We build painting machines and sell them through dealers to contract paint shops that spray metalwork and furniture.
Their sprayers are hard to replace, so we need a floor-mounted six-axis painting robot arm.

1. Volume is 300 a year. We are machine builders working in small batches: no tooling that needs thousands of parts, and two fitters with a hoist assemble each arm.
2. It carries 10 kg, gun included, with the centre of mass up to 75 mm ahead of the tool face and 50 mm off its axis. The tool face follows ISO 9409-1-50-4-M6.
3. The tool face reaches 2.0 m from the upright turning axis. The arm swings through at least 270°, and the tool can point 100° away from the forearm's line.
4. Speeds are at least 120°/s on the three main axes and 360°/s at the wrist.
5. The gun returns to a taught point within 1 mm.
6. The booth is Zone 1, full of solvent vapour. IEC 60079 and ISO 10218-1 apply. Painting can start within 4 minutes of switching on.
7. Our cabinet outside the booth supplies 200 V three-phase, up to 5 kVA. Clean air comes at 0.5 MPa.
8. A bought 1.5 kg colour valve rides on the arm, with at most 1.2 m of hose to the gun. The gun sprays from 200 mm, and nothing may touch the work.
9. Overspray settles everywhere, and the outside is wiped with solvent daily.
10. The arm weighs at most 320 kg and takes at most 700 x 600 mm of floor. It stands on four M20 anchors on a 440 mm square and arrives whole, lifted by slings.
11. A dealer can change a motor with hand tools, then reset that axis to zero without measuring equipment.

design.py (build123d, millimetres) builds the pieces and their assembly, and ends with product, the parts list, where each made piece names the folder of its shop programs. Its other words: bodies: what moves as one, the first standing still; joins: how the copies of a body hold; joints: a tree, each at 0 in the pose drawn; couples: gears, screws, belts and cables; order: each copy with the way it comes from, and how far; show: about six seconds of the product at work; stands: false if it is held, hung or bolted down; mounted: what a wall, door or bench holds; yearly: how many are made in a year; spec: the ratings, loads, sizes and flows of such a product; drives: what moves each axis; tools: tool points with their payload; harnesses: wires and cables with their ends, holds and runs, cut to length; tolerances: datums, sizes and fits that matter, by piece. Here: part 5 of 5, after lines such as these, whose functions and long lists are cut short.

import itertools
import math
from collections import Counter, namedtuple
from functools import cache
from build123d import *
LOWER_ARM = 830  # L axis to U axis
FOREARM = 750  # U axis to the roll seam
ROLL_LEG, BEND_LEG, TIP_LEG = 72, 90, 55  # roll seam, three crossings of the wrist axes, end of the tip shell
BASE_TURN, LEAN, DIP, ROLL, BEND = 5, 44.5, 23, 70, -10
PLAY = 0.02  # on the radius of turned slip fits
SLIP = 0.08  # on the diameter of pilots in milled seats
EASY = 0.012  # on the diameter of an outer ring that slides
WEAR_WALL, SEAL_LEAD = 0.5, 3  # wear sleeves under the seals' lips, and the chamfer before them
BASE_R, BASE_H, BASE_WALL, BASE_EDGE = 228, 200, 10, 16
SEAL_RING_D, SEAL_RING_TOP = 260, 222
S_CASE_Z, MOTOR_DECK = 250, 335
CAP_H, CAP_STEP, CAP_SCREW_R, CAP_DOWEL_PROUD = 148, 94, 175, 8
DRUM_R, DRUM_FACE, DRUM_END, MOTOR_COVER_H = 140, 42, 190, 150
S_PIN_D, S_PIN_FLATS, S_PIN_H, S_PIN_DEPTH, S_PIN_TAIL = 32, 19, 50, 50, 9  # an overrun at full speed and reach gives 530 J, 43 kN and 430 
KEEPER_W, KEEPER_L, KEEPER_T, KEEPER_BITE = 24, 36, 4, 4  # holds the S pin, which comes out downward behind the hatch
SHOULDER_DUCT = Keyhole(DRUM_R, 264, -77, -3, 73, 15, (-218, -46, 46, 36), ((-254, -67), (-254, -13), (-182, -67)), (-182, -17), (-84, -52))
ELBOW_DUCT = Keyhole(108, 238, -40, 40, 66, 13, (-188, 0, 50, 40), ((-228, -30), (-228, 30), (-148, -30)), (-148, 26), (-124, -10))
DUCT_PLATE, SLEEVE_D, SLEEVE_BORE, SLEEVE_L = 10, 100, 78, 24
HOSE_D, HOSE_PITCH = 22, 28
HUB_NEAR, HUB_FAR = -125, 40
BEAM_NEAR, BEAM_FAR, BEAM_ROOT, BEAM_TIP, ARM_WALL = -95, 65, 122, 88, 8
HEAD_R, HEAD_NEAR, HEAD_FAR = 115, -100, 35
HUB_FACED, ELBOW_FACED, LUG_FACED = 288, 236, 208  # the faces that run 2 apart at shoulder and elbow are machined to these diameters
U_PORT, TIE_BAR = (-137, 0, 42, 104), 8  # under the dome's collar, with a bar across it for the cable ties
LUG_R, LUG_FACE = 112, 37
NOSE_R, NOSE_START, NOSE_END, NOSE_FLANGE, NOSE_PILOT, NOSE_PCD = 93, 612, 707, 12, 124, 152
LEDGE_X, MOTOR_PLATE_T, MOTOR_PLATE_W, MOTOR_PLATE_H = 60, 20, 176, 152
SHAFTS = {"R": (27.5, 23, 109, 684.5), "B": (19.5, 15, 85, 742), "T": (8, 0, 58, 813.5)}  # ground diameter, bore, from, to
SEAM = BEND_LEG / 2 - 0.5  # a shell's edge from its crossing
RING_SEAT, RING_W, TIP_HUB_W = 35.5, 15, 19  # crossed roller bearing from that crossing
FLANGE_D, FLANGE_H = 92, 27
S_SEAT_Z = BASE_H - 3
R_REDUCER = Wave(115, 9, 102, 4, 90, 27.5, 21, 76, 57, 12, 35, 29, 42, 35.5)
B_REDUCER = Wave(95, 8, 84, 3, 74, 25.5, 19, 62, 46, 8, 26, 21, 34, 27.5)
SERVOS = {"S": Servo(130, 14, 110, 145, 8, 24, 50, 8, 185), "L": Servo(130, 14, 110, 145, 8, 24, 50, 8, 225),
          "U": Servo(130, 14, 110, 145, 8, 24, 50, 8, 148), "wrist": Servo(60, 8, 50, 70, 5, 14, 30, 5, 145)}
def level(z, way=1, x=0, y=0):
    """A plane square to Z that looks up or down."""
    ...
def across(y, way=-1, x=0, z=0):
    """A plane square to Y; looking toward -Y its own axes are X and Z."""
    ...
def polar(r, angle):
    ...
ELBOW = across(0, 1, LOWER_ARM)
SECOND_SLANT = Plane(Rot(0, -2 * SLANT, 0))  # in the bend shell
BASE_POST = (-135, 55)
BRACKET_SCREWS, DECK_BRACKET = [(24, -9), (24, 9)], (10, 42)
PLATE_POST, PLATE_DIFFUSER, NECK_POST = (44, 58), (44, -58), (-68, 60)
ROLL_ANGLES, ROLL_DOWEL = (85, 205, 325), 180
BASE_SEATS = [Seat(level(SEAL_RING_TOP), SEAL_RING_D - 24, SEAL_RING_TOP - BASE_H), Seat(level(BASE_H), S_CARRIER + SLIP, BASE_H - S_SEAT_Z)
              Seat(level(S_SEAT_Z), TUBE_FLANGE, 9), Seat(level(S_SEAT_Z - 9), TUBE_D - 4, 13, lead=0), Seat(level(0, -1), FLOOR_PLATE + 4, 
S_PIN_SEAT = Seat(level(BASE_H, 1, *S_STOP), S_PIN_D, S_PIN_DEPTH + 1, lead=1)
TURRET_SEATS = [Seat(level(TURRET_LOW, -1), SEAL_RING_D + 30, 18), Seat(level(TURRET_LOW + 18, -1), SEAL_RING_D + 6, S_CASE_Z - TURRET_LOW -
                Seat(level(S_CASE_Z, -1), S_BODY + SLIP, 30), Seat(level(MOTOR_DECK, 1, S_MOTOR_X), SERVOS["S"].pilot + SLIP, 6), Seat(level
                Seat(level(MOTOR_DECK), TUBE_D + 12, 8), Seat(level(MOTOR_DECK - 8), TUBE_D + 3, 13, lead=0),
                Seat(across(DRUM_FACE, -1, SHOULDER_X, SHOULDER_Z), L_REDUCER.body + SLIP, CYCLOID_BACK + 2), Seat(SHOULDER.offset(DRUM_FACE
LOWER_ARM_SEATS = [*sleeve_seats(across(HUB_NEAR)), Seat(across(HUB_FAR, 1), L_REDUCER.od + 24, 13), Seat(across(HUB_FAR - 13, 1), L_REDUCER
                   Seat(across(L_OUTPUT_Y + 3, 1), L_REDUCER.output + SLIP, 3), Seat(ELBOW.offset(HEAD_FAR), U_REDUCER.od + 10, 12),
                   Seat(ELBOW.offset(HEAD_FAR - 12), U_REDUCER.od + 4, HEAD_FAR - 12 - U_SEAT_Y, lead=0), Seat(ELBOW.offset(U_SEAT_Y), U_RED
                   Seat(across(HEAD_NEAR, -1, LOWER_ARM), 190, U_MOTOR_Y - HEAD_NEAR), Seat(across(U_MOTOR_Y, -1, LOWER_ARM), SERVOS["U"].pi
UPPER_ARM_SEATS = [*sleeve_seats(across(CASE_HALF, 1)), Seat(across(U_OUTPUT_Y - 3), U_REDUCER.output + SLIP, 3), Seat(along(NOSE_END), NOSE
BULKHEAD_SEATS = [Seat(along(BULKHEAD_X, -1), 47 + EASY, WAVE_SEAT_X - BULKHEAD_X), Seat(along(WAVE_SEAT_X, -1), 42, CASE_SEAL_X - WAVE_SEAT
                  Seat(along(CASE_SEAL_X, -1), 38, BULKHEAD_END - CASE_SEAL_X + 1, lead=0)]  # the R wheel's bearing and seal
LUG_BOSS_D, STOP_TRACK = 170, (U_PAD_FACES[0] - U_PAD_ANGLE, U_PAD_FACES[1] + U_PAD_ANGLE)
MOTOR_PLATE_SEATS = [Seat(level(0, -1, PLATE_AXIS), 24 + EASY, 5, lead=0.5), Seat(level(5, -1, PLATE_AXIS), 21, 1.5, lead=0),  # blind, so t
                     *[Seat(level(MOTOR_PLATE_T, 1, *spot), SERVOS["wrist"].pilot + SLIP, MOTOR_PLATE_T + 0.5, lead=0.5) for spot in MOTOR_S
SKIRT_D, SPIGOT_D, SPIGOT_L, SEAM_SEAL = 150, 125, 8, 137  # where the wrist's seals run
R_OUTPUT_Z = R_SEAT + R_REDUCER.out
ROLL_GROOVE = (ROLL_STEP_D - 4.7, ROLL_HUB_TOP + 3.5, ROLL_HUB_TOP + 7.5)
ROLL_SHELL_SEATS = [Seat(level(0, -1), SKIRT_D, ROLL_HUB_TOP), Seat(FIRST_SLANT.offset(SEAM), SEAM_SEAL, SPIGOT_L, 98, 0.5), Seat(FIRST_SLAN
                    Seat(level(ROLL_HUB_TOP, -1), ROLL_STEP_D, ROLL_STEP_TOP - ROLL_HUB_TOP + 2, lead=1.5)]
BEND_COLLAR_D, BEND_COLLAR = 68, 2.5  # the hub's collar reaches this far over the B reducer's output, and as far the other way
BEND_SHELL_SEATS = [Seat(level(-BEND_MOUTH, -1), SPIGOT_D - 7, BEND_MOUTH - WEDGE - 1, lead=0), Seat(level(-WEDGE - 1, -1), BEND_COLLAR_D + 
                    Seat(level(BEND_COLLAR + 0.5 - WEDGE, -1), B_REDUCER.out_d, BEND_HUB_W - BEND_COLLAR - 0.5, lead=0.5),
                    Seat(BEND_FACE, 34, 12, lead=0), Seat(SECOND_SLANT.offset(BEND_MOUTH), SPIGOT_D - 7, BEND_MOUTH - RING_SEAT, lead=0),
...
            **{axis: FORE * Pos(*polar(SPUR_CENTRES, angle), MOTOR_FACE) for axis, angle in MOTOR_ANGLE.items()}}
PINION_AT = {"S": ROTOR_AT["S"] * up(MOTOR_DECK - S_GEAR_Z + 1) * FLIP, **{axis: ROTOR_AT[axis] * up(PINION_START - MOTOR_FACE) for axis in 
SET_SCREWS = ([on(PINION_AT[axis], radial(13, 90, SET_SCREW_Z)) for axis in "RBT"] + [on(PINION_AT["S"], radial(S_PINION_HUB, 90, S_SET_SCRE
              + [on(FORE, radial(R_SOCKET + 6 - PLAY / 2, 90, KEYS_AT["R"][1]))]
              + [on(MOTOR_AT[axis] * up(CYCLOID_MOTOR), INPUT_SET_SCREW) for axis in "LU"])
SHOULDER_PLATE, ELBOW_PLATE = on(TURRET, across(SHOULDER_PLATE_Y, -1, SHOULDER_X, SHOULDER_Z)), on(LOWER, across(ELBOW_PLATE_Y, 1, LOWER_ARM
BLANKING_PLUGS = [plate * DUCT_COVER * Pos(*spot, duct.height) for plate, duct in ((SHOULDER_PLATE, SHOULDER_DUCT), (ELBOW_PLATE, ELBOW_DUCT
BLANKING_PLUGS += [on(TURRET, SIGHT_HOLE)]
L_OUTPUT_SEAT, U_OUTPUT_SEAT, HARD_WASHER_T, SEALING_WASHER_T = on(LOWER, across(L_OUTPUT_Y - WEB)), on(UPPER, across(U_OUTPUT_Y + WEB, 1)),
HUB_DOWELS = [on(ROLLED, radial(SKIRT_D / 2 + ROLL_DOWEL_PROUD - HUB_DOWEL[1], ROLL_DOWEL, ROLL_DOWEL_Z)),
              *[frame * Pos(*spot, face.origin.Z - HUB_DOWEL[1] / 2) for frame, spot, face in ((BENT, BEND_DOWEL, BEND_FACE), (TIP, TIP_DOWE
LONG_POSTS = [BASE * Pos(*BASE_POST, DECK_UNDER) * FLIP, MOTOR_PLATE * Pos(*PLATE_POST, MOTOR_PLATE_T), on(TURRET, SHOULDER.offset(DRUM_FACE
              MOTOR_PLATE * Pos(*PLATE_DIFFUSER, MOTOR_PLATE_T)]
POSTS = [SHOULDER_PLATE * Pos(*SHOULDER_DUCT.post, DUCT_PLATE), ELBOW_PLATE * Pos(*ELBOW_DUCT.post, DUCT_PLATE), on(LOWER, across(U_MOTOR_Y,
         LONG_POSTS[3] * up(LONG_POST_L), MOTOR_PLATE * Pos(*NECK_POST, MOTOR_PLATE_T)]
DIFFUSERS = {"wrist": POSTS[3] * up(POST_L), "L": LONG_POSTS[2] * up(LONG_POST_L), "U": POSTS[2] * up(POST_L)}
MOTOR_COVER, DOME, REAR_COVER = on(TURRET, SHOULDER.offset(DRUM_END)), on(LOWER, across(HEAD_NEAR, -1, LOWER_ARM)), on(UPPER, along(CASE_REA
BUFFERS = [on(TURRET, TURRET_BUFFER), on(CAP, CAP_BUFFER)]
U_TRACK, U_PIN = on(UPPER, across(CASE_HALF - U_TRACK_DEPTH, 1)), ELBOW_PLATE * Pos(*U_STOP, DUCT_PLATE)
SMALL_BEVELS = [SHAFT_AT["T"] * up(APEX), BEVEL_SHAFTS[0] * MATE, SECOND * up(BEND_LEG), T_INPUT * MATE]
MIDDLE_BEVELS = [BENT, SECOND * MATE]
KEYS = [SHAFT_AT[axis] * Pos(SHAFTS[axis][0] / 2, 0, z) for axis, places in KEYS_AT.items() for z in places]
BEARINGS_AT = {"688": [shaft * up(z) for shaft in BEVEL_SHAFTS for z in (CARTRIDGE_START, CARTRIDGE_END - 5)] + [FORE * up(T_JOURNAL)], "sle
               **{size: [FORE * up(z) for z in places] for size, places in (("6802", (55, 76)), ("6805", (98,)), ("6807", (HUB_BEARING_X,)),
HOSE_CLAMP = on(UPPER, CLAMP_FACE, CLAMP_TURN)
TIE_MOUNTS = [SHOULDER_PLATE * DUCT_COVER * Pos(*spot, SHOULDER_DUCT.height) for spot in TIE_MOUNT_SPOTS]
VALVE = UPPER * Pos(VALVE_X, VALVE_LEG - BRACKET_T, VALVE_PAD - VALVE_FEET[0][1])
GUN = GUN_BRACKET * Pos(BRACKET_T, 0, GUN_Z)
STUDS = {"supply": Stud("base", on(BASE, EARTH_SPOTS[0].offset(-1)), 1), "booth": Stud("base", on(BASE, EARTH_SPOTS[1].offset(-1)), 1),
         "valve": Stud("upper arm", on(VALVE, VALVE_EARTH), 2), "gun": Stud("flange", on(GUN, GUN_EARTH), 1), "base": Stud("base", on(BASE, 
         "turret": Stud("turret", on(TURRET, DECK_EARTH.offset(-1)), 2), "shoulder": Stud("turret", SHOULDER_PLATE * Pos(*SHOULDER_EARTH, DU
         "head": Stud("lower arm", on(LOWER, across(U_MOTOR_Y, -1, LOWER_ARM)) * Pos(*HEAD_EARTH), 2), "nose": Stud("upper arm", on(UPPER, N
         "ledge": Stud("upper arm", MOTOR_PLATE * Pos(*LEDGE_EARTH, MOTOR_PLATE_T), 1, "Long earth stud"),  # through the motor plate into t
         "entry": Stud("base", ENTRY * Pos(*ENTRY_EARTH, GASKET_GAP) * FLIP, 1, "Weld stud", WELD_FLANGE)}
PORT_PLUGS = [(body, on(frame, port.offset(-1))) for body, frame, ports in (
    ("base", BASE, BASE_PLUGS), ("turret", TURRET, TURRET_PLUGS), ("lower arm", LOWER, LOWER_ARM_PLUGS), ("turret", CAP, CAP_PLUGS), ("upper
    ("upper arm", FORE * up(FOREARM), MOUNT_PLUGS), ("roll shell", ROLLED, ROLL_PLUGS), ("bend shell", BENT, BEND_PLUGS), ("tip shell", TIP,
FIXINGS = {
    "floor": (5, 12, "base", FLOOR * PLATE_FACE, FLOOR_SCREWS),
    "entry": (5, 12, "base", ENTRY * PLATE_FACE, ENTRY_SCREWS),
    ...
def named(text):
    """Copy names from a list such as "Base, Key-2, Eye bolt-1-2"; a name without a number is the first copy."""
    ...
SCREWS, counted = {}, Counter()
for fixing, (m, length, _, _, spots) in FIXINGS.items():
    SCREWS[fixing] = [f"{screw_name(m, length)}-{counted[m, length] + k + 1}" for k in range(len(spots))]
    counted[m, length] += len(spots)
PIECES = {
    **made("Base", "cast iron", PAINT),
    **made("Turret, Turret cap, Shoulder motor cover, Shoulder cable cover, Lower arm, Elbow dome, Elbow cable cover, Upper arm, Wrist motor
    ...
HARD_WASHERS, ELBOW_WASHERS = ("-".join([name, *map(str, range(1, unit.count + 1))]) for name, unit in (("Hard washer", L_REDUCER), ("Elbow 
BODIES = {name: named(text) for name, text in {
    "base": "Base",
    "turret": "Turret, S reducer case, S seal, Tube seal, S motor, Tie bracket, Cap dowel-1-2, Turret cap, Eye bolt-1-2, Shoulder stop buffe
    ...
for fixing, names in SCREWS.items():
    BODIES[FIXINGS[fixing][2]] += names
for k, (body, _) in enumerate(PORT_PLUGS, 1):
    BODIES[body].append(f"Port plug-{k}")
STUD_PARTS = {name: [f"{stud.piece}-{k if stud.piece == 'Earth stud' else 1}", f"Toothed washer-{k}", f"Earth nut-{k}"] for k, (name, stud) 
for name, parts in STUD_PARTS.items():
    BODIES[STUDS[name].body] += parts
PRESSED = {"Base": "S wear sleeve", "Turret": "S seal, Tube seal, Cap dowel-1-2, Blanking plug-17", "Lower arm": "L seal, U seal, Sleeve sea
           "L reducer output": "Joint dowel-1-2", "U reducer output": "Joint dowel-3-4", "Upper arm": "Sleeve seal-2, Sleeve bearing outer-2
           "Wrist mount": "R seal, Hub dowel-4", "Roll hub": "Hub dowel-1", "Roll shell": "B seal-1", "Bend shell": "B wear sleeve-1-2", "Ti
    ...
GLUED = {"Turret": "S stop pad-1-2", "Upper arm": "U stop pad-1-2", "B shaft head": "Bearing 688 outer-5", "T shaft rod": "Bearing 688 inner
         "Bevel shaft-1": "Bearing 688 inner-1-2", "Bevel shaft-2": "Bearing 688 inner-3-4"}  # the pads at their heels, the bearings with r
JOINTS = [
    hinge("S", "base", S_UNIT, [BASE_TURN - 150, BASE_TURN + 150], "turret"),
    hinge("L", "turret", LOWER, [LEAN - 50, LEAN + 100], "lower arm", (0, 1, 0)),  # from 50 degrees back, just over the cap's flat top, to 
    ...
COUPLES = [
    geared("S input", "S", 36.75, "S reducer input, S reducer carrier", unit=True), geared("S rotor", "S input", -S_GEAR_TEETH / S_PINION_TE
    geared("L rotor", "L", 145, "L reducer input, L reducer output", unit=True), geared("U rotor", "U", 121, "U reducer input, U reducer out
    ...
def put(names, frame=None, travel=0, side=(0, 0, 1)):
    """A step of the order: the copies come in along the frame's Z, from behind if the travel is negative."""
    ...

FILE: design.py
def screwed(*fixings):
    return [{"put": SCREWS[name], "from": way(FIXINGS[name][3]), "travel": FIXINGS[name][1] + 2} for name in fixings]


def earth_stud(name, travel=15):
    return put(STUD_PARTS[name][0], STUDS[name].place, travel)


def earth_nuts(*names):
    return [put(part, STUDS[name].place, 18) for name in names for part in STUD_PARTS[name][1:]]


def bench(name, steps, frame, travel):
    """Steps that build a group aside, and the step that puts it in."""
    return [{"group": name, "steps": steps}, put("@" + name, frame, travel)]


def bearing(size, k, travel):
    name = "Sleeve bearing" if size == "sleeve" else f"Bearing {size}"
    return put(f"{name} inner-{k}, {name} outer-{k}", BEARINGS_AT[size][k - 1], travel)


def pinned(gear, k, frame):
    return [put(gear, frame, 20), put(f"Spring pin-{k}", frame, 45, (0, 1, 0))]


def covered(gasket, cover, frame, travel, fixing):
    return [put(gasket, frame, travel), put(cover, frame, travel), *screwed(fixing)]


def cable_plate(joint, k, plate, extra=()):
    name = joint.capitalize()
    steps = [put(f"{name} plate"), put(f"Cable sleeve-{k}", plate, -20), *screwed(f"{joint} sleeve"), put(f"Tie post-{k}", plate, 15), *extra]
    return [bearing("sleeve", k, 30), put(f"Sleeve seal-{k}", plate, 20), put(f"{name} port gasket", plate, 70), *bench(f"{joint} plate", steps, plate, 80), *screwed(f"{joint} keeper")]


def cable_cover(joint, plate):
    name = joint.capitalize()
    return [*covered(f"{name} cover gasket", f"{name} cable cover", plate, 70, f"{joint} cover"), *screwed(f"{joint} tail"), put(PRESSED[f"{name} cable cover"], plate, 10)]


def arm_motor(axis, k, travel):
    """The reducer's input gear is keyed to the motor on the bench, and goes in with it."""
    frame = MOTOR_AT[axis]
    steps = [put(f"{axis} motor, {axis} motor shaft"), put(f"{axis} reducer input", frame, 50), put(f"Set screw-{k}", SET_SCREWS[k - 1], 12)]
    return [*bench(f"{axis} motor", steps, frame, travel), *screwed(f"{axis} motor")]


def wrist_motor(axis, k):
    steps = [put(f"Wrist motor-{k}, Wrist motor shaft-{k}"), put(f"{axis} pinion", FORE, 40), put(f"Set screw-{k}", PINION_AT[axis], 12, (0, 1, 0))]
    return [*bench(f"{axis} motor", steps, FORE, -135), *screwed(f"{axis} motor")]


BEND_DRIVE = [
    put("B reducer housing, B reducer output, B reducer input"), put("Ring bevel gear-2", FIRST, -20), *screwed("B input gear"),
    *bench("bend hub", [put("Bend hub"), put("Hub dowel-2", FIRST, 15), bearing("688", 1, -15), put("Small wave washer-1", FIRST, 20), bearing("688", 2, 20)], FIRST, 55), *screwed("B output"),
    *bench("first bevel shaft", [put("Bevel shaft-1"), *pinned("Small bevel gear-2", 2, SMALL_BEVELS[1]), put("T gear shim-2", FIRST, 70)], FIRST, -90),
    *pinned("Middle bevel gear-1", 5, MIDDLE_BEVELS[0])]
RETURN_BEARING = [put("Tip hub"), put("Hub dowel-3", SECOND, 15), put("Crossed roller bearing outer, Crossed roller bearing inner", SECOND, -20), put("Coupling gear shim-2", SECOND, -20),
                  put("Coupling bevel gear-2", SECOND, -20), *screwed("outer ring")]
CARTRIDGE = [put("Bearing cartridge"), bearing("688", 3, -15), put("Small wave washer-2", SECOND, 15), bearing("688", 4, 15), put("Bevel shaft-2", SECOND, 70), put("T gear shim-3", SECOND, -15),
             *pinned("Middle bevel gear-2", 6, MIDDLE_BEVELS[1]), *pinned("Small bevel gear-3", 3, SMALL_BEVELS[2])]
B_TUBE = [put("B shaft tube"), put("Steady bush", FORE, 330), put("Key-3", KEYS[2], 8, (1, 0, 0))]
B_SHAFT = [put("B shaft head"), bearing("6005", 1, -90), *bench("B tube", B_TUBE, FORE, -40), put("Ring bevel gear-1", FORE, 20), *screwed("B shaft gear")]
T_SHAFT = [put("T shaft rod"), *pinned("Small bevel gear-1", 1, SMALL_BEVELS[0]), put("T gear shim", FORE, -760), bearing("688", 5, -760)]
ROLL_DRIVE = [put("Roll hub"), put("Hub dowel-1", HUB_DOWELS[0], 15), put("Roll hub O ring", FORE, 20), put("B gear shim", FORE, 20), *bench("B shaft", B_SHAFT, FORE, 720), put("Wave washer-2", FORE, -690), bearing("6005", 2, -690),
              put("Circlip", FORE, -690), *bench("T shaft", T_SHAFT, FORE, 770), put("Key-4", KEYS[3], 8, (1, 0, 0))]
WRIST_ROOT = [put("Wrist mount"), put("Hub dowel-4", FORE, -15), put("R reducer housing, R reducer output, R reducer input", FORE, 70), *screwed("R case"), put("R shaft head", FORE, -20),
              *screwed("R input"), *bench("R shaft", [put("R shaft tube"), put("Key-1-2", FORE, 8, (1, 0, 0))], FORE, -30), put("Set screw-5", SET_SCREWS[4], 12)]
WRIST = [
    put("Roll shell"), put("B seal-1", FIRST, 20), *bench("bend drive", BEND_DRIVE, FIRST, 60), put("Coupling gear shim-1", FIRST, 45), put("Coupling bevel gear-1", FIRST, 45), *screwed("B case"),
    *bench("bend shell", [put("Bend shell"), put("B wear sleeve-1", FIRST, -15), put("B wear sleeve-2", SECOND, 15)], FIRST, 60), *screwed("bend shell"),
    *bench("return bearing", RETURN_BEARING, SECOND, 40), *bench("cartridge", CARTRIDGE, SECOND, 80), *screwed("inner ring"),
    *bench("tip shell", [put("Tip shell"), put("B seal-2", TIP, -20)], TIP, 60), *screwed("tip shell inner", "tip shell outer"), put("T reducer shim", TOOL, 25),
    *bench("T reducer", [put("T reducer housing, T reducer output, T reducer input"), *pinned("Small bevel gear-4", 4, SMALL_BEVELS[3])], TOOL, 65), *screwed("T case"),
    put("T seal", TOOL, 20), *bench("tool flange", [put("Tool flange"), put("T wear sleeve", TOOL, -15)], TOOL, 20), *screwed("T output")]
UPPER_ARM = [
    put("Upper arm"), put("U wear sleeve", U_UNIT, -20), put("U stop pad-1-2", U_TRACK, 25), put("Dowel-1-2", MOTOR_PLATE, 90), put("Gear case seal", FORE, -150),
    *bench("wrist root", WRIST_ROOT, FORE, 680), *screwed("wrist mount"), put("R seal", FORE, 20), *bench("roll drive", ROLL_DRIVE, FORE, 710), *screwed("R output"),
    *bench("wrist", WRIST, FORE, 80), *screwed(*[f"roll shell {a}" for a in ROLL_ANGLES]), put("Wave washer-1", FORE, -150),
    *bench("R wheel", [put("R wheel"), bearing("6807", 1, 30)], FORE, -150), *bench("B wheel", [put("B wheel"), bearing("6805", 1, 15)], FORE, -130),
    *bench("T wheel", [put("T wheel"), bearing("6802", 1, -15), bearing("6802", 2, 15)], FORE, -105), put("Wrist motor plate", MOTOR_PLATE, 85), *screwed("motor plate"),
    earth_stud("ledge", 90), put("Long tie post-2-4", FORE, -65), put("Tie post-4-5", FORE, -65), put("Purge diffuser", FORE, -15), put("Lifting point plug", UPPER, 15)]
ENTRY_PLATE = [put("Entry plate"), put("Weld stud", ENTRY, -20), put("Power entry, Encoder entry, Air union, Exhaust union", ENTRY, 30), put("Power entry nut, Encoder entry nut, Air union nut-1-2", ENTRY, -30),
               put("Air distributor", ENTRY, -20)]
BOARD_HATCH = [put("Hatch"), put("Board spacer-1-2-3-4", BOARD, 15), put("Sealing washer-1-2-3-4", REAR_HATCH, 10), *screwed("spacers"), put("Encoder board", BOARD, 15), *screwed("board")]
TURRET_DRIVE = [put("Turret"), *bench("S reducer", [put("S reducer case, S reducer carrier, S reducer input"), put("S centre gear", TURRET, 20), *screwed("S gear")], TURRET, -115),
                *screwed("S case"), put("S seal", TURRET, -30), put("Tube seal", TURRET, 80), put("S stop pad-1-2", TURRET, -55)]
ORDER = [
    put("Base"), put("Cable tube", BASE, 40), *screwed("tube"), put("S wear sleeve", BASE, 50), put("Long tie post", BASE, -190), earth_stud("supply", 190), earth_stud("base", 190), earth_stud("booth"),
    *bench("turret", TURRET_DRIVE, TURRET, 145), *screwed("S carrier"), earth_stud("turret", 80),
    {"group": "S stop pin", "steps": [put("S stop pin"), put("Stop pin O ring", BASE, -35)]}, {"put": ["@S stop pin"], "path": [[0, 0, -105], way(BASE, 60, 0, 0), [0, 0, -150]]},
    {"put": named("S stop keeper"), "path": [way(BASE, KEEPER_BITE + 1, 0, 0), [0, 0, -160]]}, *screwed("S stop keeper"), put("Blanking plug-17", BLANKING_PLUGS[-1], 10),
    *bench("S motor", [put("S motor, S motor shaft"), put("S pinion", TURRET, -55), put("Set screw-4", PINION_AT["S"], 12, (0, 1, 0))], TURRET, 125), *screwed("S motor"),
    put("Tie bracket", TURRET, 70), *screwed("tie bracket"),
    put("L reducer case, L reducer output", L_UNIT, 60), *screwed("L case"), put("Shoulder stop buffer-1", BUFFERS[0], 30), *screwed("L front stop"),
    put("Long tie post-3", LONG_POSTS[2], 100), put("Purge diffuser-2", LONG_POSTS[2], 15), *arm_motor("L", 6, -170),
    put("Entry gasket", ENTRY, 50), *bench("entry plate", ENTRY_PLATE, ENTRY, 70), *screwed("entry"), *earth_nuts("supply", "booth", "base", "turret"),  # the base's looms go in here, with the turret open
    *[{"put": [part], "path": [way(ENTRY, 0, 0, -100), [80, 0, 0], [0, 0, -130]]} for part in STUD_PARTS["entry"][1:]],
    put("Cap dowel-1-2", TURRET, 20), {"put": named("Turret cap"), "path": [[0, 0, CAP_DOWEL_PROUD + 1], [-34, 0, 0], [0, 0, 130]]}, *screwed("cap"),
    put("Shoulder stop buffer-2", BUFFERS[1], 30), *screwed("L back stop"),
    put("Joint dowel-1-2", L_UNIT, 20), *bench("lower arm", [put("Lower arm"), put("L seal", L_UNIT, -20)], L_UNIT, 50),
    put(HARD_WASHERS, L_OUTPUT_SEAT, 110), *screwed("L output"), put("Eye bolt-1-2", TURRET, 25),
    put("U reducer case, U reducer output", U_UNIT, 115), *screwed("U case"), put("U seal", U_UNIT, 50), put("Joint dowel-3-4-5", U_UNIT, 30),
    earth_stud("head", 30), put("Tie post-3", POSTS[2], 30), put("Purge diffuser-3", POSTS[2], 15), *arm_motor("U", 7, -100),
    *bench("upper arm", UPPER_ARM, U_UNIT, 60), put(ELBOW_WASHERS, U_OUTPUT_SEAT, 75), *screwed("U output"),
    *cable_plate("shoulder", 1, SHOULDER_PLATE, [earth_stud("shoulder")]), *cable_plate("elbow", 2, ELBOW_PLATE, [put("U stop pin", ELBOW_PLATE, 35), *screwed("U stop")]),
    *earth_nuts("shoulder", "head", "ledge"),  # and the arm's looms here
    *wrist_motor("R", 1), *wrist_motor("B", 2), *wrist_motor("T", 3),
    put("Hatch gasket", REAR_HATCH, 20), *bench("hatch", BOARD_HATCH, REAR_HATCH, 45), *screwed("hatch"),
    *cable_cover("shoulder", SHOULDER_PLATE), *cable_cover("elbow", ELBOW_PLATE),
    *covered("Motor cover gasket", "Shoulder motor cover", MOTOR_COVER, 150, "motor cover"), *covered("Dome gasket", "Elbow dome", DOME, 140, "dome"),
    *covered("Rear gasket", "Wrist motor cover", REAR_COVER, 110, "rear cover"), *covered("Floor gasket", "Floor plate", FLOOR, 20, "floor"),
    *[put(f"Port plug-{k}", place, 15) for k, (_, place) in enumerate(PORT_PLUGS, 1)],
    put("Tie mount-1-2", SHOULDER_PLATE, 10), put("Hose clamp", HOSE_CLAMP, 20), *screwed("hose clamp"), put("Valve bracket", UPPER, 20), *screwed("valve bracket"), put("Paint valve", UPPER, -40, (0, 1, 0)), *screwed("valve"),
    put("Gun bracket", FLANGE, 20), *screwed("gun bracket"), put("Spray gun", GUN, 40, (1, 0, 0)), *screwed("gun"),
    *map(earth_stud, ("nose", "valve", "gun")), *earth_nuts("nose", "valve", "gun")]

# The cabinet outside the booth holds the six servo drives, the brake outputs, the stop circuit that drops their contactors, and the purge unit.
# Power entry: three phases of 200 V and earth from each drive (S 8 A, L 12 A, U 5.5 A, R, B and T 2.6 A each), 24 V at 0.5 A for each brake, and the earth of the base.
# Encoder entry: 24 V at 0.2 A, which the encoder board fuses and steps down to 5 V at 0.75 A, and an RS-485 pair from each encoder to its drive, in screens that are earthed in the cabinet.
# 25 m of lead take 1.3 V of the 24, and the farthest encoder gets 4.8 V or more. The board's 3.6 V cell keeps the turn counts.
# Purge air: from 1.5 bar the cabinet meters 180 l/min into three 6 x 4 tubes, which would pass 400. Their diffusers stand beyond the L motor, the U motor and the wrist motors' plugs.
# The air sweeps back through the castings (108 l) to the exhaust, five changes in three minutes before power comes on; the exhaust valve in the cabinet then holds 0.05 bar.
MOTORS = {"S": ("S motor-1", 16, 8), "L": ("L motor-1", 14, 12), "U": ("U motor-1", 18, 5.5), **{axis: (f"Wrist motor-{k}", 20, 2.6) for k, axis in enumerate("RBT", 1)}}  # wire gauge, amps


def encoder_nets(axis):
    return ["+5V", "GND", "VBAT", "SCREEN", f"{axis}_A", f"{axis}_B"]


ENCODER_INLET = ["24V_IN", "GND", *[net for axis in MOTORS for net in encoder_nets(axis)[4:]], "SCREEN"]
POWER_CORES = [("U", "red"), ("V", "white"), ("W", "black"), ("PE", "green-yellow"), ("BRAKE+", "brown"), ("BRAKE-", "blue")]


def mouth(frame, at, out, **words):
    return {"at": point(frame, *at), "out": way(frame, *out), **words}


def hold(frame, at, direction, **words):
    return {"at": point(frame, *at), "along": way(frame, *direction), **words}


def motor_ends(socket, plug, **own_plugs):
    mouths = {axis: sockets(SERVOS.get(axis, SERVOS["wrist"])) for axis in MOTORS}
    return {axis: mouth(MOTOR_AT[axis], m[socket], m[2], on=MOTORS[axis][0], row=way(MOTOR_AT[axis], 1, 0, 0), keyed="axis label", by=own_plugs.get(axis, plug),
                        **({"after": "@T motor"} if axis in "RBT" else {})) for axis, m in mouths.items()}


# Twist, taken by the stretch along the axis alone: 150 degrees each way over 0.25 m at S, and 75 over 0.11 m at L and over 0.10 m at U, so 750 degrees a metre at most.
# The looms are loose wires in a spiral wrap; the thickest there, the 2.2 mm encoder pairs and the 2.4 mm bond, bear 820 and 750.
def trunk_ties(lane, r):
    """Three looms lie side by side in lanes -1, 0 and 1, tied before and behind each joint where a hand reaches; r is the loom's radius."""
    over_post = lambda duct: (duct.post[0], duct.post[1] + 5 + r, 40 - 14 * lane)
    return {"base": hold(BASE, (BASE_POST[0], BASE_POST[1] - 5 - r, 86 - 18 * lane), (1, 0, 0), tie="Long tie post-1"),
            "deck": hold(TURRET, (DECK_BRACKET[0] - r, 14 * lane, MOTOR_DECK + TIE_BAR_Z), (0, 0, 1), tie="Tie bracket-1"),
            "shoulder": hold(SHOULDER_PLATE, over_post(SHOULDER_DUCT), (1, 0, 0), tie="Tie post-1"),
            "arm": hold(LOWER, (LOWER_ARM + U_PORT[0] - 12 * lane, BEAM_NEAR + 1 + TIE_BAR + r, 0), (0.6, 0, -0.8), tie="Lower arm-1"),
            "elbow": hold(ELBOW_PLATE * Pos(-7 * (lane >= 0), 0), over_post(ELBOW_DUCT), (1, 0, 0), tie="Tie post-2"),
            "neck": hold(MOTOR_PLATE * Pos(*NECK_POST), (*polar(5.5 + r, 110), MOTOR_PLATE_T + 19 + 11 * lane), (*polar(1, 20), 0), tie="Tie post-5"),
            "fork": hold(MOTOR_PLATE * Pos(*PLATE_POST), (*polar(5 + r, 115 + 90 * lane), MOTOR_PLATE_T + 105), (0, 0, 1), tie="Long tie post-2")}


ARM_TIES = ["shoulder", "arm", "elbow", "neck", "fork"]


def trunk_runs(lane, lengths):
    """From the base to the upper arm; each joint is crossed along its axis."""
    side, rise = 14 * lane, 34 - 12 * lane
    ways = [[point(BASE, -45, 20 + side, 100 - side), [0, side, S_SEAT_Z], [0, side, MOTOR_DECK]],
            [[20, side - 10, 470 + side], point(SHOULDER_PLATE, SHOULDER_DUCT.port[0] + side, SHOULDER_DUCT.port[1], -30), point(SHOULDER_PLATE, SHOULDER_DUCT.port[0] + side, SHOULDER_DUCT.port[1], 10)],
            [],
            [point(SHOULDER_PLATE, -40, side - 10, rise + 10), point(SHOULDER_PLATE, 0, side, 5), point(SHOULDER_PLATE, 0, side, -30), point(LOWER, 50, side - 62, 0),
             point(LOWER, 160, side - 55, 0), point(LOWER, 540, -65, 30 - side), point(LOWER, 645 - side, -72, 32 - side)],
            [point(LOWER, 694 - side / 2, -48, -38), point(ELBOW_PLATE, ELBOW_DUCT.port[0] - side, 18, -100), point(ELBOW_PLATE, ELBOW_DUCT.port[0], side, 5)],
            [point(ELBOW_PLATE, -35, -1.5 * side, 54), point(ELBOW_PLATE, 0, -1.5 * side, 0), point(UPPER, 18 - side, 68, 35), point(UPPER, 25 - side, 64, 100)],
            [point(UPPER, 12 - side, 80, 220)]]
    stations = ["base", "deck", "joint", *ARM_TIES]
    return [[a, length, *points, b] for a, b, length, points in zip(stations, stations[1:], lengths, ways)]


def cable_way(side):
    """From the deck through the turret's strut to the L motor's chamber."""
    return [[40, 45, 460 + side], [80, 112, 385], [130, 120 + side / 2, 360], [195, 122 + side / 2, 366]]


def motor_runs(lane, lengths):
    """The branches to the six motors."""
    side = 24 * lane
    ways = [("deck", [[20 + side, 40, 465 + side], [30 + side, 85, 425 + side]], "S"), ("deck", [*cable_way(side), [226, 130 + side / 2, 410]], "L"),
            ("arm", [point(LOWER, LOWER_ARM + U_PORT[0] + 10 - side / 2, -100, -38), point(LOWER, 735, -128 - side, -58)], "U"),
            *[("fork", [point(MOTOR_AT[axis], 0, side - 12, -SERVOS["wrist"].length - 55)], axis) for axis in "RBT"]]
    return [[a, length, *points, b] for (a, points, b), length in zip(ways, lengths)]


def wrapped(cover, runs):
    return [{"via": run, **({"cover": cover} if cover else {})} for run in runs]


def halves(loom, lane, plug):
    """A loom parts at a plug pair under the shoulder's cable cover, so that the arm or the turret's cap comes off with the looms left in place."""
    in_arm = lambda place: place.split(".")[0] in [*ARM_TIES, *"URBT", "wrist", *ARM_BONDS]
    crossing = [wire for wire in loom.get("wires", []) if in_arm(wire[1]) != in_arm(wire[2])]
    pins = itertools.count(1)
    wires = [[wire for wire in loom.get("wires", []) if in_arm(wire[1]) == in_arm(wire[2]) == k] for k in (0, 1)]
    cables = [cable for cable in loom.get("cables", []) if not in_arm(cable["to"])], []
    for (net, start, end, *rest), pin in zip(crossing, pins):
        wires[0].append([net, start, f"joint.{pin}", *rest])
        wires[1].append([net, f"joint.{pin}", end, *rest])
    for cable in [cable for cable in loom.get("cables", []) if in_arm(cable["to"])]:
        cores = list(zip(cable.get("cores", []), map(str, pins)))
        cables[0].append({**cable, "to": "joint", "cores": [[net, start, pin, *rest] for (net, start, _, *rest), pin in cores]})
        cables[1].append({**cable, "from": "joint", "cores": [[net, pin, *rest] for (net, _, *rest), pin in cores]})
    names = [f"{part} {loom['name']}" for part in ("Base", "Arm")]
    joint = lambda k: mouth(SHOULDER_PLATE, (-142, -41, 40 - 14 * lane), (2 * k - 1, 0, 0), by=plug, row=way(SHOULDER_PLATE, 0, 1, 0), body="turret", mates=f"{names[1 - k]}.joint")
    return [{"name": name, "after": ("@entry plate", "@elbow plate")[k],
             "ends": {**{key: end for key, end in loom["ends"].items() if in_arm(key) == k}, "joint": joint(k)},
             "holds": {key: tie for key, tie in loom["holds"].items() if in_arm(key) == k},
             "runs": [run for run in loom["runs"] if in_arm(run["via"][-1]) == k],
             "wires": wires[k], "cables": cables[k]} for k, name in enumerate(names)]


BOND = "AWG14 PTFE flex 600 V green-yellow"


def earth_lug(name, out, layer=0):
    stud = STUDS[name]
    return mouth(stud.place, (0, 0, stud.collar + layer * (LUG_T + TOOTHED_T)), (*polar(1, out), 0), on=STUD_PARTS[name][0], by="ring M6", row=way(stud.place))


def strap(name, start, end, run, **words):
    return {"name": name, "ends": {"start": start, "end": end}, "runs": [["start", *run, "end"]], "wires": [["PE", "start.1", "end.1", BOND, 0]], **words}


STRAPS = [strap("Entry plate bond", earth_lug("entry", 90), earth_lug("base", 150, 1), [240, point(BASE, -190, -85, 90)], after="@entry plate"),
          strap("Shoulder plate bond", earth_lug("turret", 270, 1), earth_lug("shoulder", 240),
                [350, [85, -80, 400], *[point(SHOULDER_PLATE, *p) for p in ((-204, -34, -30), (-204, -34, 12), (-150, -20, 15))]], after="@entry plate"),
          strap("Valve bond", earth_lug("nose", 90), earth_lug("valve", 270, 1), [130])]
ARM_BONDS = {"shoulder bond": earth_lug("shoulder", 190, 1), "head bond": earth_lug("head", 190), "head onward": earth_lug("head", 10, 1), "ledge bond": earth_lug("ledge", 180)}
POWER_LOOM = {
    "name": "motor power",
    "ends": {"entry": mouth(ENTRY_AT["power"], (0, 0, -ENTRY_INSIDE), (0, 0, -1), on="Power entry-1", by="M40 37"), **motor_ends(0, "Mini-Fit 2x3", L="Mega-Fit 2x3"),
             "earth": earth_lug("supply", 217), "base bond": earth_lug("base", 195), "turret bond": earth_lug("turret", 180), **ARM_BONDS},
    "holds": trunk_ties(0, 6),
    "runs": wrapped("spiral", [["entry", 110, "base"], *trunk_runs(0, (440, 300, 49, 890, 334, 340, 175)), *motor_runs(0, (255, 450, 165, 175, 225, 195))])  # the wires slide loose in it
    + wrapped(None, [["entry", 160, "earth"], ["base", 290, point(BASE, -185, 20, 100), point(BASE, -130, -45, 135), "base bond"], ["deck", 210, [30, -15, 450], [55, -30, 380], "turret bond"],
                     ["shoulder", 110, point(SHOULDER_PLATE, -115, -25, 40), "shoulder bond"],
                     *[["arm", length, *[point(LOWER, *p) for p in ((700, -100, -25), (705, -125, 20), (x, -125, 72))], end] for length, x, end in ((250, 770, "head bond"), (325, 830, "head onward"))],
                     ["fork", 395, *[point(UPPER, *p) for p in ((-115, 55, 222), (-115, -60, 222), (-20, -78, 232))], "ledge bond"]]),
    "wires": [[core if core == "PE" else f"{axis} {core}", f"entry.{6 * k + pin}", f"{axis}.{pin}", f"AWG{gauge if pin < 5 else 16 if axis == 'L' else 20} PTFE flex 600 V {colour}", (amps, amps, amps, 0, 0.5, 0.5)[pin - 1]]
              for k, (axis, (_, gauge, amps)) in enumerate(MOTORS.items()) for pin, (core, colour) in enumerate(POWER_CORES, 1)]
    + [["PE", start, end, BOND, 0] for start, end in (("entry.37", "earth.1"), ("base bond.1", "turret bond.1"), ("shoulder bond.1", "head bond.1"), ("head onward.1", "ledge bond.1"))]}
ENCODER_CORES = [("red", 0.12), ("black", 0.12), ("orange", 0.02), ("screen", 0), ("blue", 0.02), ("white", 0.02)]
ENCODER_LOOM = {
    "name": "encoders",
    "ends": {**{f"J{k}": {"board": "Encoder board-1", "ref": f"J{k}", "keyed": "axis label"} for k in range(1, 7)}, **motor_ends(1, "Micro-Fit 2x3")},
    "holds": {**trunk_ties(1, 4), "comb": hold(BASE, (-225, 25, 105), (1, 0.2, -0.3))},
    "runs": wrapped(None, [[f"J{k}", length, "comb"] for k, length in enumerate((125, 115, 105, 100, 100, 100), 1)])
    + wrapped("grey spiral", [["comb", 105, "base"], *trunk_runs(1, (430, 325, 51, 905, 324, 350, 160)), *motor_runs(1, (345, 500, 195, 180, 230, 210))]),
    "wires": [[net, f"J{k}.{pin}", f"{axis}.{pin}", f"AWG24 PTFE flex {colour}", amps]
              for k, axis in enumerate(MOTORS, 1) for pin, (net, (colour, amps)) in enumerate(zip(encoder_nets(axis), ENCODER_CORES[:3]), 1)],
    "cables": [{"kind": "2x0.08 screened twisted pair PTFE torsion cable", "d": 2.2, "from": f"J{k}", "to": axis,
                "cores": [[net, str(pin), str(pin), *core] for pin, (net, core) in enumerate(zip(encoder_nets(axis)[3:], ENCODER_CORES[3:]), 4)]} for k, axis in enumerate(MOTORS, 1)]}
INLET_CORES = [("red", 0.2), ("black", 0.2), *[(colour, 0.02) for pair in ("blue", "brown", "green", "orange", "grey", "violet") for colour in (pair, "white")], ("screen", 0)]
ENCODER_LEADS = {
    "name": "Encoder leads", "after": "@entry plate",
    "ends": {"entry": mouth(ENTRY_AT["encoder"], (0, 0, -ENTRY_INSIDE), (0, 0, -1), on="Encoder entry-1", by="lead"), "J7": {"board": "Encoder board-1", "ref": "J7"}},
    "runs": [["entry", 200, point(BASE, -205, -55, 62), point(BASE, -260, -5, 80), "J7"]],
    "cables": [{"kind": "14x0.14 screened twisted pair cable", "d": 7, "from": "entry", "to": "J7",
                "cores": [[net, str(pin), str(pin), *core] for pin, (net, core) in enumerate(zip(ENCODER_INLET, INLET_CORES), 1)]}]}
PURGE_TUBES = {
    "name": "purge air",
    "ends": {"inlet": mouth(DISTRIBUTOR, (0, 0, DISTRIBUTOR_L), (0, 0, 1), on="Air distributor-1", by="fitting"),
             **{chamber: mouth(place, (0, 0, DIFFUSER_L), (0, 0, 1), on=f"Purge diffuser-{k}", by="fitting") for k, (chamber, place) in enumerate(DIFFUSERS.items(), 1)}},
    "holds": {**trunk_ties(-1, 5), "L post": hold(LONG_POSTS[2], (8, 0, 60), (0, -1, 1), tie="Long tie post-3")},
    "runs": wrapped(None, [["inlet", 180, point(BASE, -185, 10, 112), "base"], *trunk_runs(-1, (445, 295, 60, 930, 370, 340, 195)),
                           ["deck", 580, *cable_way(-24), [290, 125, 408], [365, 130, 440], "L post"], ["L post", 200, [385, 215, 545], [380, 280, 535], "L"],
                           ["arm", 320, *[point(LOWER, *p) for p in ((705, -100, -38), (735, -145, -45), (790, -190, -62), (860, -200, -58))], "U"],
                           ["fork", 245, *[point(UPPER, x, y, 262) for x, y in ((-165, 45), (-198, -15))], "wrist"]]),
    "cables": [{"kind": "PU hose 6x4", "d": PURGE_TUBE, "from": "inlet", "to": chamber} for chamber in DIFFUSERS]}

def supply_hose(name, lane, colour, material, lengths, pilots=()):
    """One of the two sleeved hoses that rise from a slack loop on the floor, past the shoulder and over the elbow, to the paint valve; pilots are the lengths of the thin tubes that leave it there."""
    gap, port = HOSE_PITCH * lane, VALVE_PORTS[lane]
    slack = [[40, -600 + gap, 110], [-150 + gap, -600 + gap, 130], [-188 + gap, -480, 200], [-78 + gap, -400, 287], [50 + gap, -300, 365]]  # for the turret's swing
    loop = [[72 + gap, -250 + gap, 577], [-35, -250 + gap, 643 + gap / 2], [-330 + gap, -330 + gap, 693 + gap / 2], [-390 + gap, -360, 837], [-280 + gap, -340, 1120], [-160 + gap, -230, 1320]]
    last = [["clamp", lengths[2], "breakout"], ["breakout", lengths[3], "valve"]] if pilots else [["clamp", lengths[2], "valve"]]
    return {"name": name,
            "ends": {"supply": mouth(BASE, (240, -520 + gap, 90), (-1, -0.4, 0.6), by="open"),  # clamped to the booth's floor
                     "valve": mouth(VALVE, port, (-1, 0, 0), on="Paint valve-1", by="fitting"),
                     **{f"pilot {k + 1}": mouth(VALVE, PILOT_PORTS[k], (0, 0, 1), on="Paint valve-1", by="fitting") for k in range(len(pilots))}},
            "holds": {"tie": hold(TIE_MOUNTS[lane], (0, 0, TIE_MOUNT_H + 11), (0, 1, 0), tie=f"Tie mount-{lane + 1}"),
                      "clamp": hold(HOSE_CLAMP, (0, gap - HOSE_PITCH / 2, HOSE_Z), (1, 0, 0), by="Hose clamp-1"),
                      **({"breakout": hold(VALVE, (port[0] - 110, *port[1:]), (1, 0, 0))} if pilots else {})},
            "runs": wrapped(f"{colour} sleeve", [["supply", lengths[0], *slack, "tie"], ["tie", lengths[1], *loop, "clamp"], *last])
            + [["breakout", length, point(VALVE * Pos(*PILOT_PORTS[k]), -35, 0, 42), f"pilot {k + 1}"] for k, length in enumerate(pilots)],
            "cables": [{"kind": f"{colour} {material} hose 8x6", "d": 8, "from": "supply", "to": "valve"}] * (4 if pilots else 5)
            + [{"kind": "black PU hose 5x3", "d": 5, "from": "supply", "to": f"pilot {k + 1}"} for k in range(len(pilots))]}


# With the forearm level and the gun pointing down, the loop hangs 100 to 130 under the nozzle, clear of work that is sprayed from 150 or more.
GUN_HOSE = {
    "name": "Gun hoses",
    "ends": {"valve": mouth(on(VALVE, VALVE_ELBOW), (0, 0, ELBOW_STUB), (0, 0, 1), on="Paint valve-1", by="fitting"), "gun": mouth(GUN, GUN_PORT, (0, 1, 0), on="Spray gun-1", by="fitting"),
             "valve earth": earth_lug("valve", 90), "gun earth": earth_lug("gun", 270)},
    "holds": {"valve fork": hold(on(VALVE, VALVE_ELBOW), (0, 0, ELBOW_STUB + 20), (0, 0, 1)), "gun fork": hold(GUN * Pos(*GUN_PORT), (0, 20, 0), (0, -1, 0))},
    "runs": wrapped("grey spiral", [["valve", 20, "valve fork"], ["valve fork", 890, *[point(UPPER, *p) for p in ((735, -80, 300), (725, -112, 190), (750, -110, 85), (850, -95, 45), (984, -70, 70))], "gun fork"],
                                    ["gun fork", 20, "gun"]]) + [["valve earth", 60, "valve fork"], ["gun fork", 90, "gun earth"]],
    "wires": [["PE", "valve earth.1", "gun earth.1", BOND, 0]],
    "cables": [{"kind": f"grey {material} hose 8x6", "d": 8, "from": "valve", "to": "gun"} for material in ("fluoropolymer-lined PU", "PU", "PU")]}  # paint, atomising air and trigger
HARNESSES = [*halves(POWER_LOOM, 0, "Mini-Fit 2x12"), *halves(ENCODER_LOOM, 1, "Micro-Fit 2x12"), ENCODER_LEADS, *halves(PURGE_TUBES, -1, "fitting"),
             supply_hose("Air hoses", 0, "grey", "PU", (1065, 1610, 410, 112), (200, 260)), supply_hose("Paint hoses", 1, "black", "fluoropolymer-lined PU", (1035, 1610, 450)), GUN_HOSE, *STRAPS]


def close_fit(plane, d, size="JS7", depth=0):
    """Seats of reducers, motors, bearings and wear sleeves are held to IT7 or better about their drawn size, and those of seals to H8."""
    return {"at": point(plane.location, 0, d / 2, -depth), "size": size, "ra": 1.6}


FITS = {name: [close_fit(seats[k].plane, seats[k].d, size, seats[k].lead + 1) for size, which in (("JS7", pilots), ("H8", seals)) for k in which] for name, seats, pilots, seals in (
    ("Base", [*BASE_SEATS, S_PIN_SEAT], [1], [5]), ("Turret", TURRET_SEATS, [2, 3, 7, 8], [0, 5]), ("Lower arm", LOWER_ARM_SEATS, [1, 5, 8, 10], [0, 3, 6]),
    ("Upper arm", UPPER_ARM_SEATS + BULKHEAD_SEATS, [1, 3, 4, 5], [0, 6]), ("Wrist motor plate", MOTOR_PLATE_SEATS, [0, 2, 3, 4], []), ("Roll shell", ROLL_SHELL_SEATS, [0, 2], [1, 3]),
    ("Bend shell", BEND_SHELL_SEATS, [2, 6], []), ("Tip shell", TIP_SHELL_SEATS, [1, 4], [0, 3]), ("Bend hub", [BEND_HUB_PILOT], [0], []))}
for name, *fit in [("Base", level(BASE_H + 8), SEAL_RING_D - 2 * WEAR_WALL), ("Upper arm", across(LUG_FACE - 5), LUG_BOSS_D - 2 * WEAR_WALL), ("Tool flange", level(-5), FLANGE_SKIRT - 2 * WEAR_WALL),
                   *[("Bend shell", side.offset(SEAM + 4), SPIGOT_D - 2 * WEAR_WALL) for side in (level(0, -1), SECOND_SLANT)],
                   ("Cable sleeve", level(SLEEVE_L - 5), SLEEVE_D - 2 * PLAY, "js6"), *[("Roll hub", level(z + 6 - FOREARM), 2 * ROLL_HUB_BORE, "JS6") for z in B_JOURNALS],
                   ("Roll hub", level(R_OUTPUT_Z - 1), R_REDUCER.out_d + 2 * PLAY, "JS7"), ("Roll hub", level(10), SKIRT_D - SLIP), ("Roll hub", level(ROLL_GROOVE[1] + 2), ROLL_GROOVE[0], "h9"),
                   ("B shaft head", level(B_JOURNALS[0]), 2 * journal(25), "js6"), ("B shaft head", level(SHAFTS["B"][3] - 10), 2 * B_SOCKET, "JS6"),
                   ("Wrist mount", level(-6), SEALS["R seal"][1], "H8"), ("Wrist mount", level(MOUNT_Z), R_REDUCER.body + 2 * PLAY, "JS7"), ("Wrist mount", level(MOUNT_Z - 3), NOSE_PILOT - SLIP),
                   ("Bend hub", level(BEND_COLLAR + 2), B_REDUCER.out_d - SLIP), ("Bend hub", level(HUB_BACK + 2), 2 * housing(16), "JS7"), ("Bend hub", level(HUB_FRONT - 2), 2 * SLIDING_688, "JS7"),
                   ("Bearing cartridge", level(RING_SEAT), 35 - 2 * PLAY), ("Bearing cartridge", level(CARTRIDGE_START + 2), 2 * housing(16), "JS7"),
                   ("Bearing cartridge", level(CARTRIDGE_END - 2), 2 * SLIDING_688, "JS7"), ("Bevel shaft", level(BEND_LEG / 2), 8 - 2 * EASY),
                   ("Tip hub", level(-1), B_REDUCER.od + 2 * PLAY, "JS7"), ("Tip hub", level(TIP_HUB_W / 2), B_REDUCER.od - SLIP),
                   ("S stop pin", level(-10), S_PIN_D - 2 * PLAY, "js8"), ("S stop pin", level(S_PIN_GROOVE[1] + 1), S_PIN_GROOVE[0], "h9")]:
    FITS.setdefault(name, []).append(close_fit(*fit, *["js7"] * (len(fit) < 3)))
for name, face, r in (("Lower arm", ELBOW.offset(HEAD_FAR), HEAD_R - 6), ("Lower arm", across(HUB_FAR, 1), DRUM_R - 4), ("Upper arm", across(LUG_FACE), LUG_FACED / 2 - 6)):
    FITS[name].append({"at": point(face.location, 0, r, 0), "place": 0.2})
TOLERANCES = {name: {"general": "ISO 2768-mK", "features": fits} for name, fits in FITS.items()}

product = {
    "name": "Six-axis painting robot arm",
    "yearly": 300,
    "pieces": PIECES,
    "bodies": BODIES,
    "joins": [[guest, named(host)[0], how] for how, hosts in (("press", PRESSED), ("glue", GLUED)) for host, guests in hosts.items() for guest in named(guests)]
    + [["Circlip-1", "B shaft head-1", "snap"], ["Weld stud-1", "Entry plate-1", "weld"]],
    "joints": JOINTS,
    "couples": COUPLES,
    "drives": [{"joint": "S", "by": named("S motor, S motor shaft"), "rated": 700, "peak": 2000, "speed": 120, "brake": True},
               {"joint": "L", "by": named("L motor, L motor shaft"), "rated": 1300, "peak": 2500, "speed": 120, "brake": True},
               {"joint": "U", "by": named("U motor, U motor shaft"), "rated": 412, "peak": 900, "speed": 130, "brake": True},
               {"joint": "R", "by": named("Wrist motor-1, Wrist motor shaft-1"), "rated": 39, "peak": 98, "speed": 360, "brake": True},
               {"joint": "B", "by": named("Wrist motor-2, Wrist motor shaft-2"), "rated": 34, "peak": 74, "speed": 360, "brake": True, "with": "R"},
               {"joint": "T", "by": named("Wrist motor-3, Wrist motor shaft-3"), "rated": 16, "peak": 34, "speed": 400, "brake": True, "with": "B"}],  # and with R
    "tools": [{"on": "Tool flange-1", "at": point(FLANGE, 0, 0, FLANGE_H), "payload_kg": 10}],
    "order": ORDER,
    "harnesses": HARNESSES,
    "tolerances": TOLERANCES,
    "show": [{"move": {"L": 50, "U": 70, "B": -BEND, "R": -ROLL}, "seconds": 1.4},
             {"move": {"S": 40, "R": 80, "B": 20, "T": 60}, "seconds": 0.9},
             {"move": {"S": -40, "B": -100, "T": -60}, "seconds": 1.3},
             {"move": {"L": 75, "U": 85}, "seconds": 0.5},
             {"move": {"S": 40, "B": 20, "T": 60}, "seconds": 1.3},
             {"move": {"S": 0, "R": -100, "B": 140, "T": -180}, "seconds": 1.1},
             {"move": {"L": 0, "U": 0, "R": 0, "B": 0, "T": 0}, "seconds": 1.4}],
    "stands": False,
    "mounted": ["Base-1"],
    "spec": {"grams": 290000, "volts": 200, "watts": 5000,
             "flows": [{"of": "air", "bar": 0.05, "in": point(ENTRY_AT["inlet"], 0, 0, 15), "out": point(ENTRY_AT["exhaust"], 0, 0, 15), "bore": 4}]}}
